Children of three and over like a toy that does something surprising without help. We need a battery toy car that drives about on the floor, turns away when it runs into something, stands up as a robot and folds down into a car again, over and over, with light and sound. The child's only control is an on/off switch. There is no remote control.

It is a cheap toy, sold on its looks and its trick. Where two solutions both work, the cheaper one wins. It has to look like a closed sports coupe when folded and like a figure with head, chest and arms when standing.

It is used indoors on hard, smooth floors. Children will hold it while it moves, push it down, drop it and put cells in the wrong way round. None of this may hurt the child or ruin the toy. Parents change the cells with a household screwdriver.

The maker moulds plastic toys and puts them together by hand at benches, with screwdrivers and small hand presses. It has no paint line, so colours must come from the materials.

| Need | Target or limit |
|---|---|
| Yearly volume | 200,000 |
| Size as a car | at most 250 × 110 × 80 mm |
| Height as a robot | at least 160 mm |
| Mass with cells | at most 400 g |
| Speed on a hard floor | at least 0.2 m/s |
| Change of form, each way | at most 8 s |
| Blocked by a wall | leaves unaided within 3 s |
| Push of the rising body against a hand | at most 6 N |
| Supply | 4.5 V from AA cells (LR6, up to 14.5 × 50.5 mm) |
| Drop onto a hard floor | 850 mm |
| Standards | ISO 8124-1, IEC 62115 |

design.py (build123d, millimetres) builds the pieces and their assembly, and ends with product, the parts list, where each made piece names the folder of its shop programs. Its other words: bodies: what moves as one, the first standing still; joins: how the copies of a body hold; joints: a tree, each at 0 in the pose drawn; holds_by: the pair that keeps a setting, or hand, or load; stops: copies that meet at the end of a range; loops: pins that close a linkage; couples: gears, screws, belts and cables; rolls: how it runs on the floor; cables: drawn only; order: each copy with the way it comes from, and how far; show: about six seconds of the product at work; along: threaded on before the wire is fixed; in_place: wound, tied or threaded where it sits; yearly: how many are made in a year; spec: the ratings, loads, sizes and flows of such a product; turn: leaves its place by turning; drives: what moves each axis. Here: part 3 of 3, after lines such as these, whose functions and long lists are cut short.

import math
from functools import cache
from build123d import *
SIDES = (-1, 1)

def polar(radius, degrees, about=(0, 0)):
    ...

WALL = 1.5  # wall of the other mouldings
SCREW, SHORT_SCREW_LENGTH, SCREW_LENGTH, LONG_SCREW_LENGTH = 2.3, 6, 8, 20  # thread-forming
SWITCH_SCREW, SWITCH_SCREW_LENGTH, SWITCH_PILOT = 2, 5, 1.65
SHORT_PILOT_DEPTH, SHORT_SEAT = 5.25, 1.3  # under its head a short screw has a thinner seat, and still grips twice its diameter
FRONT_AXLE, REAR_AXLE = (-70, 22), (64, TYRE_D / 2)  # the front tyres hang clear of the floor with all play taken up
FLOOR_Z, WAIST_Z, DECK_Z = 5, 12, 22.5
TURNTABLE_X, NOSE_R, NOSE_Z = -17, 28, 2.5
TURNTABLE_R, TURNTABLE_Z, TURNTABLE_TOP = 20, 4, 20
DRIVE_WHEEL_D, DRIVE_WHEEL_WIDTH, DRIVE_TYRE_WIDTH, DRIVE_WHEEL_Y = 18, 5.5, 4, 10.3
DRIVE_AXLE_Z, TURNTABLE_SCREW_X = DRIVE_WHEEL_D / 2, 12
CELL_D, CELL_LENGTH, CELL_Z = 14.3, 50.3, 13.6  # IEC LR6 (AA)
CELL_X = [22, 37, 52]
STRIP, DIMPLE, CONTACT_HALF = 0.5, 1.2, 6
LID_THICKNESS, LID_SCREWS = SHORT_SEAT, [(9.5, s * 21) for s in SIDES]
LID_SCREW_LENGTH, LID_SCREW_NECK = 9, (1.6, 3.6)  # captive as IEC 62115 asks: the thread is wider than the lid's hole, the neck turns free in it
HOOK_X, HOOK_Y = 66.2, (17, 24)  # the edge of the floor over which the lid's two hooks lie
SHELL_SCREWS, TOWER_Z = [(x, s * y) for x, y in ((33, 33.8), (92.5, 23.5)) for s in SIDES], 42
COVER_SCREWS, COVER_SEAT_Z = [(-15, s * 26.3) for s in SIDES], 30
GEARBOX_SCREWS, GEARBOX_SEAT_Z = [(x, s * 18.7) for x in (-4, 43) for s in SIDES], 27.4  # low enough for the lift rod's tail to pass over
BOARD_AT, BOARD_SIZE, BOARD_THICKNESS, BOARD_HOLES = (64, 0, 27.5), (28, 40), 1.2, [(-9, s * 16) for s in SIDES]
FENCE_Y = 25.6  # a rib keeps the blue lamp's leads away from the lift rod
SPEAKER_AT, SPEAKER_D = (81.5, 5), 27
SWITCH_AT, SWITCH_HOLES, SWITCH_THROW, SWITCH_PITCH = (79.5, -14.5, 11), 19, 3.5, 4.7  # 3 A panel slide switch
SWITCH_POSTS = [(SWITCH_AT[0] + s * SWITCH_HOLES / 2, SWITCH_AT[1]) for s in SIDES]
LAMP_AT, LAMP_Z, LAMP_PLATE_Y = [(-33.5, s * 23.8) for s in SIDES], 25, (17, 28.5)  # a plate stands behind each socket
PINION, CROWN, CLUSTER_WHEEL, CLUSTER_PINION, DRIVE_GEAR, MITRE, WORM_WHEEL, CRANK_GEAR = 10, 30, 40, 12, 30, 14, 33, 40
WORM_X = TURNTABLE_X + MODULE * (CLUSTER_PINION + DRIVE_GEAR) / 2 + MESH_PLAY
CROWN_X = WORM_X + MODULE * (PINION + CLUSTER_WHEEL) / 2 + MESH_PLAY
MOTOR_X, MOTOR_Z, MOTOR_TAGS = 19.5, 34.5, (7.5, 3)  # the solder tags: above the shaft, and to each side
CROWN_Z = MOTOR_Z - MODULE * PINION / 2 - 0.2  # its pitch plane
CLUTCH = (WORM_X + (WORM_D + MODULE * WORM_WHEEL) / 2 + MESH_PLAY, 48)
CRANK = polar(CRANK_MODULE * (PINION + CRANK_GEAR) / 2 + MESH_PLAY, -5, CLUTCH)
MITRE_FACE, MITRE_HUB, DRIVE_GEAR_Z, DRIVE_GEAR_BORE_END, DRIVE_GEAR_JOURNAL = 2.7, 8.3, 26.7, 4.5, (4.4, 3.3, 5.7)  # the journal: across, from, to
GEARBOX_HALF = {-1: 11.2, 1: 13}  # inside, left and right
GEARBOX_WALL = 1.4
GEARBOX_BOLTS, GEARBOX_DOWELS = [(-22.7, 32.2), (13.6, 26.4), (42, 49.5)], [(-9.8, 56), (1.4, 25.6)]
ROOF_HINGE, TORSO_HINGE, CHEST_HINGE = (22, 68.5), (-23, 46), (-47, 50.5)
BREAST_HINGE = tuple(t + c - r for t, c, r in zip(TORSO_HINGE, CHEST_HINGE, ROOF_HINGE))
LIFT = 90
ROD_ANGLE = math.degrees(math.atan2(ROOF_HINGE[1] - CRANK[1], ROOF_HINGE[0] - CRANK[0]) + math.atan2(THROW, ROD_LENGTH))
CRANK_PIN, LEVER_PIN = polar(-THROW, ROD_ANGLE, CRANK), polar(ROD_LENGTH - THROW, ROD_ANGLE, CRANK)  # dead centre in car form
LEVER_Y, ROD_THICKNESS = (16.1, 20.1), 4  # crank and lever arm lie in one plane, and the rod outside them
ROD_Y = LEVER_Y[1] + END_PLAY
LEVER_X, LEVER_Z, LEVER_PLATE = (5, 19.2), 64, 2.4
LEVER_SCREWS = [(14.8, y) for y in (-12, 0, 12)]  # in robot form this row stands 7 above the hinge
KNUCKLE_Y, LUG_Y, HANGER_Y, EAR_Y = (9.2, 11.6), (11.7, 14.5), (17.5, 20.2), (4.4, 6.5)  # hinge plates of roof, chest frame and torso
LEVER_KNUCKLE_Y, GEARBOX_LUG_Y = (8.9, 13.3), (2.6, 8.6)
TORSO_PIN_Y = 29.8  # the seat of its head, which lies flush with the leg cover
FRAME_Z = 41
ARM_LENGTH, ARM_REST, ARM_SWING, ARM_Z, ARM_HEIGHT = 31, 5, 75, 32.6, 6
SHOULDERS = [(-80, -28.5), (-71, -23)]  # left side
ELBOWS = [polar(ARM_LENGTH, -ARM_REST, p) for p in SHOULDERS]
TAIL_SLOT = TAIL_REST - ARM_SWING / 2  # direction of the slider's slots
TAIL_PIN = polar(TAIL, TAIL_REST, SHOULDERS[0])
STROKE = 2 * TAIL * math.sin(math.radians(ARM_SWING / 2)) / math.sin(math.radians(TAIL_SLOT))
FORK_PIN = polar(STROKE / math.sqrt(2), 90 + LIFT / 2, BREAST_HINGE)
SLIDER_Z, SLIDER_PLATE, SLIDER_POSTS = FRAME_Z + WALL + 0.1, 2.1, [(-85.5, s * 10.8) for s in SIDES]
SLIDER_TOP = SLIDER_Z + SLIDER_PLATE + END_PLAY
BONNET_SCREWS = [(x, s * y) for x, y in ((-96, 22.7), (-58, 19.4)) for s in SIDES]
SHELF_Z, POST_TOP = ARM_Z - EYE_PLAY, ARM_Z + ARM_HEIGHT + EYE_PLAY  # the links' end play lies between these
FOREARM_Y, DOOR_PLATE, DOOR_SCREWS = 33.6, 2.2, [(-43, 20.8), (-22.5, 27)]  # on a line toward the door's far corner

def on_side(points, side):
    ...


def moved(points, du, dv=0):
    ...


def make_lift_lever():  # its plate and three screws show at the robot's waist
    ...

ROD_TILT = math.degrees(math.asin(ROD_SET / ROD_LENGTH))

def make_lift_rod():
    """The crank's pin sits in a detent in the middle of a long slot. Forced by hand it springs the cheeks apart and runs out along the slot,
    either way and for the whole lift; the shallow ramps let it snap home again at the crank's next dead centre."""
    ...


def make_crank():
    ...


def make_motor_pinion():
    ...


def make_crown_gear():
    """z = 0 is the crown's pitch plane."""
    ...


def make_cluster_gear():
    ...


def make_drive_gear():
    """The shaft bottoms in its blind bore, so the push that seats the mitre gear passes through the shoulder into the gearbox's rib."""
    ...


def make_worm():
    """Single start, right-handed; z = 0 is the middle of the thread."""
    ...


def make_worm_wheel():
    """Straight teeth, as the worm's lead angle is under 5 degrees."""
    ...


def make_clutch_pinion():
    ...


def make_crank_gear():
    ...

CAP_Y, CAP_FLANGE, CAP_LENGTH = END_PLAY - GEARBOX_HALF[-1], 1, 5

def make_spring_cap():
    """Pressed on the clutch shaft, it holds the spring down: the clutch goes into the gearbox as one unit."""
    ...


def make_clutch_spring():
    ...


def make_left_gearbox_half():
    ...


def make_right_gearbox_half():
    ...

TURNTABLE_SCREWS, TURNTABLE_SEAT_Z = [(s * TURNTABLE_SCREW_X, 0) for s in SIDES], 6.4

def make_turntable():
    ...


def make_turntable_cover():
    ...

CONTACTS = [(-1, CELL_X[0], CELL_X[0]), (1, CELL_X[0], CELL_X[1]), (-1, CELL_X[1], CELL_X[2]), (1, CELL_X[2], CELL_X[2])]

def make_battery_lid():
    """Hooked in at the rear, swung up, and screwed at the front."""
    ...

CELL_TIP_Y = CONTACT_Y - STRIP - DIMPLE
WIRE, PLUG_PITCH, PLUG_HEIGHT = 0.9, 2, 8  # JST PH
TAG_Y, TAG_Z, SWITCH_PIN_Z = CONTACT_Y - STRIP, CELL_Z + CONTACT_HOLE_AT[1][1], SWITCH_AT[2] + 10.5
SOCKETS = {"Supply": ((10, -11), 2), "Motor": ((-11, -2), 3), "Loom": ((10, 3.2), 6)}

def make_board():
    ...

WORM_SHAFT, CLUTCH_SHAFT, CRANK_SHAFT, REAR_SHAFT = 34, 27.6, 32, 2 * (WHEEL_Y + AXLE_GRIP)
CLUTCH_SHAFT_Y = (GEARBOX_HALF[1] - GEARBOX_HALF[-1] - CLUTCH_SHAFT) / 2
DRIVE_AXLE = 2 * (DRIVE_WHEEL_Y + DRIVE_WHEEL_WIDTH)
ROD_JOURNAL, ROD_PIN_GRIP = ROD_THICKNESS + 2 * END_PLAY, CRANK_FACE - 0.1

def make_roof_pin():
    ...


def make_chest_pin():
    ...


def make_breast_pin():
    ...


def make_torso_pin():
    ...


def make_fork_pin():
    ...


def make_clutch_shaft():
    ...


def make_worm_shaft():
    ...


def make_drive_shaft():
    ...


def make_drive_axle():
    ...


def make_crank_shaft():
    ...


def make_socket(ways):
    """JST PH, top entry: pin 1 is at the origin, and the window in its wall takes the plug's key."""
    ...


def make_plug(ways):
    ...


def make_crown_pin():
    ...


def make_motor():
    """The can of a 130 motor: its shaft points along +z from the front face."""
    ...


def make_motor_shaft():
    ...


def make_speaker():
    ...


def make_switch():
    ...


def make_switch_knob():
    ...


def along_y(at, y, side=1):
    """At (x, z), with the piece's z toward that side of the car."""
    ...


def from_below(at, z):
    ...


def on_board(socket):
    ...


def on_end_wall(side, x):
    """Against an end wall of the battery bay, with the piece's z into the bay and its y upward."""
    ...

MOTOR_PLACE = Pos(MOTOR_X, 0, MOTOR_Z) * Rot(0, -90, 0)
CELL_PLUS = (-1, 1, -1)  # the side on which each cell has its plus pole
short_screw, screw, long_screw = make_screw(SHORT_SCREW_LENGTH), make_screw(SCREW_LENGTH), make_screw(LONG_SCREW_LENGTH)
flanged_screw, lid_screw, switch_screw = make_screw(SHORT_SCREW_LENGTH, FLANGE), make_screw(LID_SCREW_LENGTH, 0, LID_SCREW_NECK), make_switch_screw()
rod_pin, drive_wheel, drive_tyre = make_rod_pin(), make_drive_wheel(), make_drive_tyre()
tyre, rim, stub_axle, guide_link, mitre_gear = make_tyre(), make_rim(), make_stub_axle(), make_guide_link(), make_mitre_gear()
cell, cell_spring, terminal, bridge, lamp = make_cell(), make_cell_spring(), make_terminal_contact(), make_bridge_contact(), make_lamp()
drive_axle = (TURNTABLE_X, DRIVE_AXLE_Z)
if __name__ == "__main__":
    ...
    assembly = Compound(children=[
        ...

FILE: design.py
        Location() * make_lift_lever(),  # Lift lever-1
        along_y(CRANK_PIN, ROD_Y) * Rot(0, 0, -ROD_ANGLE - ROD_TILT) * make_lift_rod(),  # Lift rod-1
        along_y(CRANK, LEVER_Y[0]) * Rot(0, 0, 180 - ROD_ANGLE) * make_crank(),  # Crank-1
        along_y(CRANK, LEVER_Y[1] - CRANK_SHAFT) * make_crank_shaft(),  # Crank shaft-1
        along_y(CRANK, 0) * make_crank_gear(),  # Crank gear-1
        along_y(CLUTCH, 0) * make_clutch_pinion(),  # Clutch pinion-1
        along_y(CLUTCH, 0) * make_worm_wheel(),  # Worm wheel-1
        along_y(CLUTCH, CAP_Y + CAP_FLANGE) * make_clutch_spring(),  # Clutch spring-1
        along_y(CLUTCH, CAP_Y) * make_spring_cap(),  # Spring cap-1
        along_y(CLUTCH, CLUTCH_SHAFT_Y) * make_clutch_shaft(),  # Clutch shaft-1
        Pos(WORM_X, 0, CLUTCH[1]) * make_worm(),  # Worm-1
        Pos(WORM_X, 0, 33.2) * make_cluster_gear(),  # Cluster gear-1
        Pos(WORM_X, 0, DECK_Z + 0.4) * make_worm_shaft(),  # Worm shaft-1
        Pos(CROWN_X, 0, CROWN_Z) * make_crown_gear(),  # Crown gear-1
        Pos(CROWN_X, 0, 25.8) * make_crown_pin(),  # Crown pin-1
        MOTOR_PLACE * make_motor(),  # Motor-1
        MOTOR_PLACE * make_motor_shaft(),  # Motor shaft-1
        MOTOR_PLACE * Pos(0, 0, 2.7) * make_motor_pinion(),  # Motor pinion-1
        Pos(TURNTABLE_X, 0, DRIVE_GEAR_Z) * make_drive_gear(),  # Drive gear-1
        Pos(TURNTABLE_X, 0, DRIVE_AXLE_Z + MITRE_FACE) * make_drive_shaft(),  # Drive shaft-1
        Location() * make_left_gearbox_half(),  # Left gearbox half-1
        Location() * make_right_gearbox_half(),  # Right gearbox half-1
        Pos(TURNTABLE_X, 0) * make_turntable(),  # Turntable-1
        Pos(TURNTABLE_X, 0) * make_turntable_cover(),  # Turntable cover-1
        Pos(TURNTABLE_X, 0, DRIVE_AXLE_Z) * Rot(0, 0, 90) * mitre_gear,  # Mitre gear-1
        along_y(drive_axle, 0, -1) * Rot(0, 0, 180 / MITRE - 90) * mitre_gear,  # Mitre gear-2
        along_y(drive_axle, -DRIVE_AXLE / 2) * make_drive_axle(),  # Drive axle-1
        *[along_y(drive_axle, s * DRIVE_WHEEL_Y, s) * drive_wheel for s in SIDES],  # Drive wheel
        *[along_y(drive_axle, s * DRIVE_WHEEL_Y, s) * drive_tyre for s in SIDES],  # Drive tyre
        along_y(ROOF_HINGE, -LEVER_KNUCKLE_Y[1]) * make_roof_pin(),  # Roof pin-1
        along_y(CHEST_HINGE, -LUG_Y[1] + 0.09) * make_chest_pin(),  # Chest pin-1
        along_y(BREAST_HINGE, -HANGER_Y[1] + 0.13) * make_breast_pin(),  # Breast pin-1
        along_y(TORSO_HINGE, -TORSO_PIN_Y) * make_torso_pin(),  # Torso pin-1
        along_y(FORK_PIN, -EAR_Y[1] + 0.08) * make_fork_pin(),  # Fork pin-1
        *[along_y(at, LEVER_Y[1] + ROD_JOURNAL, -1) * rod_pin for at in (CRANK_PIN, LEVER_PIN)],  # Rod pin
        Pos(0, 0, FLOOR_Z) * make_battery_lid(),  # Battery lid-1
        *[along_y((x, CELL_Z), s * (CELL_TIP_Y - CELL_LENGTH), s) * cell for x, s in zip(CELL_X, CELL_PLUS)],  # Cell
        *[on_end_wall(-s, x) * Pos(0, 0, STRIP) * cell_spring for x, s in zip(CELL_X, CELL_PLUS)],  # Cell spring
        *[on_end_wall(s, first) * terminal for s, first, last in CONTACTS if first == last],  # Terminal contact
        *[on_end_wall(s, first if s > 0 else last) * bridge for s, first, last in CONTACTS if first != last],  # Bridge contact
        Pos(BOARD_AT) * make_board(),  # Sound board-1
        on_board("Supply") * make_socket(SOCKETS["Supply"][1]),  # Supply socket-1
        on_board("Supply") * make_plug(SOCKETS["Supply"][1]),  # Supply plug-1
        on_board("Motor") * make_socket(SOCKETS["Motor"][1]),  # Motor socket-1
        on_board("Motor") * make_plug(SOCKETS["Motor"][1]),  # Motor plug-1
        on_board("Loom") * make_socket(SOCKETS["Loom"][1]),  # Loom socket-1
        on_board("Loom") * make_plug(SOCKETS["Loom"][1]),  # Loom plug-1
        Pos(*SPEAKER_AT, FLOOR_Z + WALL) * make_speaker(),  # Speaker-1
        Pos(SWITCH_AT) * make_switch(),  # Switch-1
        Pos(SWITCH_AT) * Pos(SWITCH_THROW / 2, 0) * make_switch_knob(),  # Switch knob-1
        Pos(*LAMP_AT[0], LAMP_Z) * lamp,  # Red lamp-1
        Pos(*LAMP_AT[1], LAMP_Z) * lamp,  # Blue lamp-1
        *[from_below(at, TOWER_Z - WALL) * screw for at in SHELL_SCREWS],  # Shell screw
        *[Pos(*at, COVER_SEAT_Z + WALL) * screw for at in COVER_SCREWS],  # Leg cover screw
        *[Pos(*at, GEARBOX_SEAT_Z + SHORT_SEAT) * short_screw for at in GEARBOX_SCREWS],  # Foot screw
        *[along_y(at, GEARBOX_HALF[1] + GEARBOX_WALL) * long_screw for at in GEARBOX_BOLTS],  # Gearbox screw
        *[from_below(at, TURNTABLE_SEAT_Z - WALL) * screw for at in moved(TURNTABLE_SCREWS, TURNTABLE_X)],  # Turntable screw
        *[from_below(at, FLOOR_Z) * lid_screw for at in LID_SCREWS],  # Lid screw
        *[Pos(BOARD_AT) * Pos(*at, BOARD_THICKNESS) * short_screw for at in BOARD_HOLES],  # Board screw
        *[Pos(*at, SWITCH_AT[2] + 0.5) * switch_screw for at in SWITCH_POSTS],  # Switch screw
        *[from_below(at, LEVER_Z) * short_screw for at in LEVER_SCREWS],  # Roof screw
        *[from_below(at, FRAME_Z + WALL - SHORT_SEAT) * short_screw for at in BONNET_SCREWS],  # Bonnet screw
        *[along_y(at, s * FOREARM_Y, -s) * short_screw for s in SIDES for at in DOOR_SCREWS],  # Door screw
        *[from_below(at, SHELF_Z) * flanged_screw for s in SIDES for at in on_side(SHOULDERS, -s)],  # Shoulder screw
        *[Pos(*at, POST_TOP) * flanged_screw for s in SIDES for at in on_side(ELBOWS, -s)],  # Elbow screw
        *[Pos(*at, SLIDER_TOP) * flanged_screw for at in SLIDER_POSTS],  # Slider screw
    ])


# ---- The product
def made(names, material, finish):
    return {name: {"folder": name.lower().replace(" ", "_"), "material": material, "finish": finish} for name in names}


def copies(name, *numbers):
    return [f"{name}-{n}" for n in numbers]


def one(*names):
    return [f"{name}-1" for name in names]


def hinge(name, on, moves, at, axis, **more):
    return {"name": name, "type": "hinge", "on": on, "moves": moves, "at": list(at), "axis": list(axis), **more}


def xz(at, y=0):
    return [at[0], y, at[1]]


def put(names, way, travel):
    return {"put": names, "from": list(way), "travel": travel}


def first(*names):
    return {"put": one(*names)}


def group(name, *steps):
    return {"group": name, "steps": list(steps)}


UP, DOWN, LEFT, RIGHT, AHEAD, BEHIND = (0, 0, 1), (0, 0, -1), (0, -1, 0), (0, 1, 0), (-1, 0, 0), (1, 0, 0)
HANDS = [("left", "Left", -1, 1), ("right", "Right", 1, 2)]  # as in joints, as in pieces, side, number of the copy
YELLOW, BLACK = "#f5b800 plastic", "#161616 plastic"
MOTOR = "130 brushed DC motor 4.5 V, 8000 rpm at 0.8 mN m, 2.5 mN m stalled"
SWITCH = "panel slide switch, 1 pole, 3 A at 30 V DC, 19 mm between its screws"
FLANGED_SCREW = {"bought": f"flanged pan head tapping screw {SCREW} x {SHORT_SCREW_LENGTH}", "material": "steel", "finish": "zinc steel", "grams": 0.4,
                 "threads": [{"male": True, "d": SCREW, "pitch": -1, "from": [0, 0, 0], "to": [0, 0, -SHORT_SCREW_LENGTH]}]}


def arm_steps(hand, Hand, side, n):
    outward, inward = (0, side, 0), (0, -side, 0)
    return [
        group(f"{hand} forearm", first(f"{Hand} forearm"), put(one(f"{Hand} door"), outward, 15), put(copies("Door screw", 2 * n - 1, 2 * n), inward, 20),
              put(copies("Stub axle", n), inward, 20), put([f"@wheel {n}"], outward, 20)),
        {"put": [f"@{hand} forearm"], "path": [[0, 0, -7], [0, side * 30, 0]]}, put(copies("Elbow screw", 2 * n - 1, 2 * n), UP, 25)]


def lead(colour, *points):
    """A hook-up wire through the points; at each it heads from the one before to the one after."""
    ways = [Vector(after) - Vector(before) for before, after in zip(points[:1] + points, points[1:] + points[-1:])]
    return {"d": WIRE, "finish": f"{colour} plastic", "through": [["base", list(point), list(way.normalized())] for point, way in zip(points, ways)]}


def down_to(x, y, z):
    return [(x, y, z + 3), (x, y, z)]


def to_plug(name, way):
    x, y = SOCKETS[name][0]
    return down_to(BOARD_AT[0] + x, BOARD_AT[1] + y + (way - 1) * PLUG_PITCH, BOARD_AT[2] + BOARD_THICKNESS + PLUG_HEIGHT)


def lamp_lead(colour, at, end, way):
    """From the lamp's leg under the leg cover's hem, between the posts and over the battery bay; on the right, outside the fence."""
    (x, y), side = at, math.copysign(1, at[1])
    run, past, plug = side * (22.4 + end * 0.55), (FENCE_Y + 1.9 if side > 0 else -22.4) + side * end * 0.55, to_plug("Loom", way)
    return lead(colour, (x, y + side * end * 0.8, LAMP_Z - 4), (x + 4, y + side * end * 0.6, LAMP_Z - 4), (x + 8, y + side * (end * 0.6 - 0.3), 22.2),
                (-20, run, 24), (-8, run, 24), (8, past, 24), (26, past, 24), (47, past, 24.6), (49, past - side * 1.5, 32),
                (58, side * (20 + end), 41), (69, plug[0][1] + side * 4, 44), *plug)


def working(shaft_turns, swings, seconds):
    """What the drive shaft turns and the turntable doesn't swing goes to the wheels."""
    return {"move": {"worm": 360 * shaft_turns * DRIVE_GEAR / CLUSTER_PINION, "turntable": 360 * (shaft_turns - swings)}, "seconds": seconds, "steady": True}


product = {
    "name": "Deform sports car, a bump-and-go transforming robot toy",
    "yearly": 200000,
    "pieces": {
        **made(["Rear shell", "Leg cover", "Roof", "Torso", "Bonnet", "Chest frame", "Left upper arm", "Right upper arm", "Guide link", "Left forearm",
                "Right forearm", "Left door", "Right door", "Left gearbox half", "Right gearbox half"], "ABS", YELLOW),
        **made(["Arm slider", "Lift lever", "Lift rod", "Crank"], "acetal (POM)", YELLOW),
        **made(["Chassis", "Battery lid", "Spoiler", "Head", "Tyre"], "ABS", BLACK),
        **made(["Turntable", "Turntable cover"], "acetal (POM)", BLACK),

        **made(["Rim"], "ABS", "#a9abb0 plastic"),
        **made(["Windscreen", "Rear window", "Left window", "Right window", "Left quarter light", "Right quarter light"], "ABS", "#1c1a19 plastic"),
        **made(["Lamp strip"], "PS", "#4f93b8 plastic"),
        **made(["Crank gear", "Clutch pinion", "Worm wheel", "Worm", "Cluster gear", "Crown gear", "Motor pinion", "Drive gear", "Mitre gear",
                "Spring cap"], "acetal (POM)", "white plastic"),
        **made(["Drive wheel"], "ABS", "white plastic"),
        **made(["Drive tyre"], "TPE", "grey rubber"),
        **made(["Stub axle", "Rear axle", "Crank shaft", "Worm shaft", "Drive shaft", "Drive axle",
                "Roof pin", "Chest pin", "Breast pin", "Torso pin", "Fork pin", "Rod pin", "Clutch shaft"], "cold-heading steel C10C", "nickel steel"),
        **made(["Terminal contact", "Bridge contact"], "phosphor bronze", "nickel"),
        **made(["Clutch spring"], "spring steel", "steel"),
        **made(["Cell spring"], "spring steel", "nickel steel"),
        **made(["Sound board"], "FR4", "green plastic"),
        "Crown pin": {"bought": "ISO2338 2x12"},
        **{f"{use} screw": {"bought": f"TAPPING {SCREW}x{SCREW_LENGTH}"} for use in ("Shell", "Leg cover", "Turntable")},
        **{f"{use} screw": {"bought": f"TAPPING {SCREW}x{SHORT_SCREW_LENGTH}"} for use in ("Door", "Board", "Roof", "Bonnet", "Foot")},
        "Switch screw": {"bought": f"TAPPING {SWITCH_SCREW}x{SWITCH_SCREW_LENGTH}"},
        **{f"{use} screw": FLANGED_SCREW for use in ("Shoulder", "Elbow", "Slider")},
        "Lid screw": {"bought": f"captive pan head tapping screw {SCREW} x {LID_SCREW_LENGTH}, necked to {LID_SCREW_NECK[0]}", "material": "steel",
                      "finish": "zinc steel", "grams": 0.35,
                      "threads": [{"male": True, "d": SCREW, "pitch": -1, "from": [0, 0, -LID_SCREW_NECK[1]], "to": [0, 0, -LID_SCREW_LENGTH]}]},
        **{f"{name} {half}": {"bought": f"JST PH {part}, 2 A", "material": "PA6", "finish": "white plastic", "grams": round(0.05 * ways, 2)}
           for name, (at, ways) in SOCKETS.items()
           for half, part in (("socket", f"socket B{ways}B-PH-K-S"), ("plug", f"plug PHR-{ways} with crimp terminals"))},
        "Gearbox screw": {"bought": f"TAPPING {SCREW}x{LONG_SCREW_LENGTH}"},
        "Motor": {"bought": MOTOR, "material": "steel", "finish": "zinc steel", "grams": 13},
        "Motor shaft": {"bought": MOTOR, "material": "steel", "finish": "steel", "grams": 4.5},
        "Cell": {"bought": "CELL AA", "grams": 23},
        "Speaker": {"bought": "speaker 27 mm, 8 ohm 0.5 W", "material": "steel", "finish": "zinc steel", "grams": 5},
        "Switch": {"bought": SWITCH, "material": "steel", "finish": "nickel steel", "grams": 1.8},
        "Switch knob": {"bought": SWITCH, "material": "PA6", "finish": BLACK, "grams": 0.1},
        "Red lamp": {"bought": "LED 3", "finish": "red plastic"},
        "Blue lamp": {"bought": "LED 3", "finish": "blue plastic"},
    },
    "bodies": {
        "base": one("Chassis"),
        "crank": one("Crank", "Crank shaft", "Crank gear", "Rod pin"),
        "rod": one("Lift rod"),
        "roof": one("Roof", "Windscreen", "Left window", "Right window", "Head", "Lift lever") + copies("Rod pin", 2) + copies("Roof screw", 1, 2, 3),
        "torso": one("Torso", "Fork pin"),
        "chest": one("Chest frame", "Bonnet", "Lamp strip", "Chest pin", "Breast pin")
                 + copies("Bonnet screw", 1, 2, 3, 4) + copies("Shoulder screw", 1, 2, 3, 4) + copies("Slider screw", 1, 2),
        "slider": one("Arm slider"),
        **{f"{hand} upper arm": one(f"{Hand} upper arm") for hand, Hand, s, n in HANDS},
        **{f"{hand} guide link": copies("Guide link", n) for hand, Hand, s, n in HANDS},
        **{f"{hand} forearm": one(f"{Hand} forearm", f"{Hand} door") + copies("Door screw", 2 * n - 1, 2 * n) + copies("Elbow screw", 2 * n - 1, 2 * n)
           for hand, Hand, s, n in HANDS},
        **{f"{hand} front wheel": copies("Tyre", n) + copies("Rim", n) + copies("Stub axle", n) for hand, Hand, s, n in HANDS},
        "rear wheels": one("Rear axle") + copies("Tyre", 3, 4) + copies("Rim", 3, 4),
        "clutch": one("Clutch shaft", "Clutch pinion", "Worm wheel", "Clutch spring", "Spring cap"),
        "worm": one("Worm", "Worm shaft", "Cluster gear"),
        "crown": one("Crown gear"),
        "rotor": one("Motor shaft", "Motor pinion"),
        "drive shaft": one("Drive shaft", "Drive gear", "Mitre gear"),
        "turntable": one("Turntable", "Turntable cover") + copies("Turntable screw", 1, 2),
        "drive wheels": ["Drive axle-1", "Mitre gear-2", *copies("Drive wheel", 1, 2), *copies("Drive tyre", 1, 2)],
        "switch knob": one("Switch knob"),
    },
    "joins": [
        *[[*one(piece, to), "glue"] for piece, to in (
            ("Windscreen", "Roof"), ("Left window", "Roof"), ("Right window", "Roof"), ("Head", "Roof"), ("Lamp strip", "Bonnet"),
            ("Rear window", "Rear shell"), ("Left quarter light", "Rear shell"), ("Right quarter light", "Rear shell"), ("Spoiler", "Rear shell"),
            ("Speaker", "Chassis"), ("Red lamp", "Chassis"), ("Blue lamp", "Chassis"))],
        *[[f"Rim-{n}", f"Tyre-{n}", "glue"] for n in (1, 2, 3, 4)],
        *[[*one(piece, to), "press"] for piece, to in (
            ("Crank", "Crank shaft"), ("Crank gear", "Crank shaft"), ("Worm", "Worm shaft"), ("Cluster gear", "Worm shaft"), ("Motor pinion", "Motor shaft"),
            ("Drive gear", "Drive shaft"), ("Mitre gear", "Drive shaft"), ("Clutch pinion", "Clutch shaft"), ("Spring cap", "Clutch shaft"),
            ("Roof pin", "Left gearbox half"), ("Rod pin", "Crank"),
            ("Torso pin", "Leg cover"), ("Chest pin", "Chest frame"), ("Breast pin", "Chest frame"), ("Fork pin", "Torso"))],
        ["Rod pin-2", "Lift lever-1", "press"],
        *[[f"Drive tyre-{n}", f"Drive wheel-{n}", "overmould"] for n in (1, 2)],
        *[join for name in SOCKETS for join in ([f"{name} socket-1", "Sound board-1", "solder"], [f"{name} plug-1", f"{name} socket-1", "press"])],
        *[[piece, "Drive axle-1", "press"] for piece in ("Mitre gear-2", "Drive wheel-1", "Drive wheel-2")],
        *[[f"Tyre-{n}", f"Stub axle-{n}", "press"] for n in (1, 2)],
        *[[f"Tyre-{n}", "Rear axle-1", "press"] for n in (3, 4)],
        # The slots carry the contacts; a drop of glue behind each keeps it in when the cells are out.
        *[[f"{kind} contact-{n}", "Chassis-1", "glue"] for kind in ("Terminal", "Bridge") for n in (1, 2)],
        ["Cell spring-1", "Bridge contact-1", "solder"], ["Cell spring-2", "Bridge contact-2", "solder"], ["Cell spring-3", "Terminal contact-2", "solder"],
    ],
    "joints": [
        hinge("lift crank", "base", "crank", xz(CRANK), RIGHT),
        hinge("crank pin", "crank", "rod", xz(CRANK_PIN, ROD_Y + ROD_THICKNESS / 2), RIGHT),
        hinge("roof", "base", "roof", xz(ROOF_HINGE), RIGHT, range=[0, LIFT]),
        hinge("torso", "base", "torso", xz(TORSO_HINGE), RIGHT, range=[0, LIFT]),
        hinge("chest", "roof", "chest", xz(CHEST_HINGE), RIGHT, range=[-LIFT, 0]),
        {"name": "arm slider", "type": "slide", "on": "chest", "moves": "slider", "at": [SLIDER_POSTS[0][0], 0, SLIDER_Z], "axis": list(BEHIND),
         "range": [0, STROKE]},
        *[joint for hand, Hand, s, n in HANDS for joint in (
            hinge(f"{hand} shoulder", "chest", f"{hand} upper arm", (*on_side(SHOULDERS, -s)[0], ARM_Z + 3), (0, 0, s), range=[0, ARM_SWING]),
            hinge(f"{hand} guide", "chest", f"{hand} guide link", (*on_side(SHOULDERS, -s)[1], ARM_Z + 3), (0, 0, s), range=[0, ARM_SWING]),
            hinge(f"{hand} elbow", f"{hand} upper arm", f"{hand} forearm", (*on_side(ELBOWS, -s)[0], ARM_Z + 3), (0, 0, -s), range=[0, ARM_SWING]),
            hinge(f"{hand} front wheel", f"{hand} forearm", f"{hand} front wheel", xz(FRONT_AXLE, s * (FOREARM_Y - 3)), RIGHT))],
        hinge("rear axle", "base", "rear wheels", xz(REAR_AXLE), RIGHT),
        hinge("clutch", "base", "clutch", xz(CLUTCH), RIGHT),
        hinge("worm", "base", "worm", (WORM_X, 0, MOTOR_Z), UP),
        hinge("crown", "base", "crown", (CROWN_X, 0, CROWN_Z), UP),
        hinge("motor", "base", "rotor", (MOTOR_X, 0, MOTOR_Z), BEHIND),
        hinge("drive shaft", "base", "drive shaft", (TURNTABLE_X, 0, DECK_Z), UP),
        # The turntable rides loose on the drive shaft: held still, its wheels roll; with the wheels held, it is carried round.
        hinge("turntable", "drive shaft", "turntable", (TURNTABLE_X, 0, TURNTABLE_TOP), UP),
        hinge("drive axle", "turntable", "drive wheels", (TURNTABLE_X, 0, DRIVE_AXLE_Z), RIGHT),
        {"name": "switch", "type": "slide", "on": "base", "moves": "switch knob", "at": list(SWITCH_AT), "axis": list(AHEAD), "range": [0, SWITCH_THROW],
         "holds_by": one("Switch", "Switch knob")},
    ],
    "stops": [{"joint": "roof", "at": 0, "between": one("Roof", "Leg cover")},
              *[{"joint": "torso", "at": end, "between": one("Torso", "Leg cover")} for end in (0, LIFT)]],
    "loops": [
        {"between": ["rod", "roof"], "at": xz(LEVER_PIN, ROD_Y + ROD_THICKNESS / 2), "axis": list(RIGHT)},
        {"between": ["torso", "chest"], "at": xz(BREAST_HINGE), "axis": list(RIGHT)},
        {"between": ["slider", "torso"], "at": xz(FORK_PIN), "axis": list(RIGHT), "type": "slot", "along": list(UP)},
        *[loop for hand, Hand, s, n in HANDS for loop in (
            {"between": ["slider", f"{hand} upper arm"], "at": [TAIL_PIN[0], -s * TAIL_PIN[1], SLIDER_Z + 0.8], "axis": list(UP), "type": "slot",
             "along": [*on_side([polar(1, TAIL_SLOT)], -s)[0], 0]},
            {"between": [f"{hand} guide link", f"{hand} forearm"], "at": [*on_side(ELBOWS, -s)[1], ARM_Z + 3], "axis": list(UP)})],
    ],
    "couples": [
        {"follows": "clutch", "drive": "worm", "ratio": -1 / WORM_WHEEL, "between": one("Worm wheel", "Worm")},
        {"follows": "lift crank", "drive": "clutch", "ratio": -PINION / CRANK_GEAR, "between": one("Crank gear", "Clutch pinion")},
        {"follows": "crown", "drive": "worm", "ratio": -CLUSTER_WHEEL / PINION, "between": one("Crown gear", "Cluster gear")},
        {"follows": "motor", "drive": "crown", "ratio": CROWN / PINION, "between": one("Motor pinion", "Crown gear")},
        {"follows": "drive shaft", "drive": "worm", "ratio": -CLUSTER_PINION / DRIVE_GEAR, "between": one("Drive gear", "Cluster gear")},
        {"follows": "drive axle", "drive": "turntable", "ratio": -1, "between": copies("Mitre gear", 2, 1)},
    ],
    # Lift and travel both branch from the worm shaft, which the motor turns through 12 to 1
    "drives": [{"joint": "worm", "by": one("Motor", "Motor shaft"), "rated": 0.007, "peak": 0.022, "speed": 4000}],
    "order": [
        # gearbox
        group("motor", first("Motor", "Motor shaft"), put(one("Motor pinion"), AHEAD, 10)),
        group("worm", first("Worm shaft"), put(one("Cluster gear"), DOWN, 16), put(one("Worm"), UP, 24)),
        group("crown", first("Crown pin"), put(one("Crown gear"), UP, 12)),
        group("drive shaft", first("Drive shaft"), put(one("Drive gear"), UP, 12)),
        group("crank shaft", first("Crank shaft"), put(one("Crank gear"), RIGHT, 16)),
        group("clutch", first("Clutch shaft"), put(one("Clutch pinion"), RIGHT, 16), put(one("Worm wheel"), LEFT, 20), put(one("Clutch spring"), LEFT, 15),
              put(one("Spring cap"), LEFT, 12)),
        # the units are laid one by one in the left half; each rolls into mesh with the free wheel before it
        group("gearbox", first("Left gearbox half"),
              *[put([f"@{unit}"], RIGHT, 35) for unit in ("drive shaft", "crown", "worm", "motor", "clutch", "crank shaft")],
              put(one("Right gearbox half"), RIGHT, 30), put(copies("Gearbox screw", 1, 2, 3), RIGHT, 25), put(one("Crank"), RIGHT, 12)),
        # base
        group("bridge 1", {"put": ["Bridge contact-1"]}, put(["Cell spring-1"], LEFT, 10)),
        group("bridge 2", {"put": ["Bridge contact-2"]}, put(["Cell spring-2"], RIGHT, 10)),
        group("minus terminal", {"put": ["Terminal contact-2"]}, put(["Cell spring-3"], LEFT, 10)),
        first("Chassis"),
        put(one("Terminal contact"), DOWN, 25), put(["@bridge 1"], DOWN, 25), put(["@bridge 2"], DOWN, 25), put(["@minus terminal"], DOWN, 25),
        put(one("Speaker"), UP, 40), put(one("Switch", "Switch knob"), UP, 45), put(copies("Switch screw", 1, 2), UP, 40),
        put(one("Red lamp", "Blue lamp"), UP, 15),
        put(one("Rear axle"), LEFT, 85),
        group("board", first("Sound board"), put([f"{name} socket-1" for name in SOCKETS], UP, 10)),
        put(["@board"], UP, 25), put(copies("Board screw", 1, 2), UP, 25),
        put(["@gearbox"], UP, 35), put(copies("Foot screw", 1, 2, 3, 4), UP, 50), put([f"{name} plug-1" for name in SOCKETS], UP, 15),
        # an anvil bears on the gearbox's roof, over the drive gear, while the mitre gear is pressed on
        put(one("Turntable"), DOWN, 25), put(one("Mitre gear"), DOWN, 20),
        *[group(f"drive wheel {n}", {"put": copies("Drive wheel", n)}, {"put": copies("Drive tyre", n), "in_place": "poured"}) for n in (1, 2)],
        group("drive wheels", first("Drive axle"), put(["Mitre gear-2"], LEFT, 16), put(["@drive wheel 1"], LEFT, 12), put(["@drive wheel 2"], RIGHT, 12)),
        put(["@drive wheels"], DOWN, 20), put(one("Turntable cover"), DOWN, 12), put(copies("Turntable screw", 1, 2), DOWN, 15),
        put(one("Leg cover"), UP, 55), put(copies("Leg cover screw", 1, 2), UP, 45),
        # robot
        group("torso", first("Torso"), put(one("Fork pin"), LEFT, 30)),
        {"put": ["@torso"], "path": [[-10, 0, 0], [0, 0, 40]]}, put(one("Torso pin"), LEFT, 75),
        group("shoulders", first("Chest frame"), put(one("Arm slider"), UP, 20), put(copies("Slider screw", 1, 2), UP, 15),
              put(one("Left upper arm", "Right upper arm") + copies("Guide link", 1, 2), DOWN, 22), put(copies("Shoulder screw", 1, 2, 3, 4), DOWN, 18)),
        put(["@shoulders"], UP, 35), put(one("Breast pin"), LEFT, 55),
        *[group(f"wheel {n}", {"put": copies("Tyre", n)}, put(copies("Rim", n), LEFT if n % 2 else RIGHT, 10)) for n in (1, 2, 3, 4)],
        *[step for hand in HANDS for step in arm_steps(*hand)],
        group("lever", first("Lift lever"), put(one("Lift rod"), RIGHT, 10), put(copies("Rod pin", 2), RIGHT, 12)),
        group("roof", first("Roof"), put(one("Windscreen"), UP, 25), put(one("Left window"), LEFT, 15), put(one("Right window"), RIGHT, 15),
              put(one("Head"), DOWN, 15), put(["@lever"], DOWN, 25), put(copies("Roof screw", 1, 2, 3), DOWN, 25)),
        put(["@roof"], UP, 50), put(one("Roof pin"), LEFT, 55), put(one("Chest pin"), LEFT, 60), put(copies("Rod pin", 1), RIGHT, 25),
        group("bonnet", first("Bonnet"), put(one("Lamp strip"), AHEAD, 25)),
        put(["@bonnet"], UP, 45), put(copies("Bonnet screw", 1, 2, 3, 4), DOWN, 42),
        # Rear body and cells. For repair the shell lifts off over its wheels, once the roof stands 10 to 15 degrees open.
        group("rear body", first("Rear shell"), put(one("Rear window"), UP, 15), put(one("Left quarter light"), LEFT, 15),
              put(one("Right quarter light"), RIGHT, 15), put(one("Spoiler"), UP, 15)),
        put(["@rear body"], BEHIND, 125), put(copies("Shell screw", 1, 2, 3, 4), DOWN, 45), put(["@wheel 3"], LEFT, 20), put(["@wheel 4"], RIGHT, 20),
        put(copies("Cell", 1, 2, 3), DOWN, 22),
        {"put": one("Battery lid"), "turn": {"at": [HOOK_X, 0, FLOOR_Z + WALL], "axis": list(LEFT), "angle": 25}, "path": [xz(polar(7, 205)), [0, 0, -10]]},
        put(copies("Lid screw", 1, 2), DOWN, 12),
    ],
    # One rail: 4.5 V from three AA cells, through the 3 A slide switch, the supply plug and a 0.75 A resettable fuse on the board. It feeds
    # - the motor, through the motor plug and a resettable fuse of its own that holds 0.4 A and trips at 0.8 A: the motor takes 0.35 A at its
    #   rated load, and stalled 0.9 A with cells and fuses (1.2 A on a stiff 4.5 V);
    # - the sound chip, which drives the speaker through a transistor (0.15 A) and each lamp through a resistor (15 mA), all on the loom plug.
    # The switch is the only stop, and carries 0.53 A, or 1.4 A at most. All leads are 28 AWG, are crimped in a keyed plug, are soldered to their
    # part on the bench (to the battery's tags once these stand through the deck), and stay in the base
    "cables": [
        lead("red", (CELL_X[0], -TAG_Y, TAG_Z), (CELL_X[0] + 5, -26.5, TAG_Z + 0.5), (60, -26, 25.5), (76, -22.5, 26),
             *down_to(SWITCH_AT[0], SWITCH_AT[1], SWITCH_PIN_Z)),
        lead("red", *down_to(SWITCH_AT[0] - SWITCH_PITCH, SWITCH_AT[1], SWITCH_PIN_Z)[::-1], (80.5, -11.5, 26.5), (82, -11, 36), (78, -11, 42.5),
             *to_plug("Supply", 1)),
        lead("black", (CELL_X[2], TAG_Y, TAG_Z), (CELL_X[2] + 2, 27.5, TAG_Z + 4), (57, 23.5, 35), (62, 10, 38), (69, -6, 43), *to_plug("Supply", 2)),
        *[lead(colour, (MOTOR_X + 28, s * MOTOR_TAGS[1], MOTOR_Z + MOTOR_TAGS[0]), (51, s * 2.4, 42), *to_plug("Motor", 2 + s))
          for colour, s in (("red", -1), ("black", 1))],
        *[lead("yellow", *down_to(SPEAKER_AT[0] + s * 2, SPEAKER_AT[1] + 10, FLOOR_Z + WALL + 2.9)[::-1], (82 + s, 11 + s, 33), (78.5, 8.2 + s, 42.5),
               *to_plug("Loom", way)) for s, way in zip(SIDES, (3, 4))],
        *[lamp_lead(colour, LAMP_AT[n], end, way) for colour, n, end, way in (("red", 0, 1, 1), ("white", 0, -1, 2), ("white", 1, -1, 5), ("blue", 1, 1, 6))],
    ],
    "rolls": {"along": list(AHEAD), "wheels": [["drive axle", "Drive tyre-1"], ["rear axle", "Tyre-3"]], "driven_by": "drive axle"},
    "show": [{"move": {"switch": SWITCH_THROW}, "seconds": 0.2}, {"light": True, "seconds": 0.2},
             working(25, 0, 5.65), working(27.6, 1, 0.6), working(52.8, 1, 5.7)],
    "spec": {"size": [226, 97, 72], "grams": 350, "volts": 4.5, "use": "toy", "drop_mm": 850,
             "work": [{"drive": "roof", "by": "motor", "out": "left shoulder", "travel": ARM_SWING, "newtons": 10, "rated": 160}]},
}
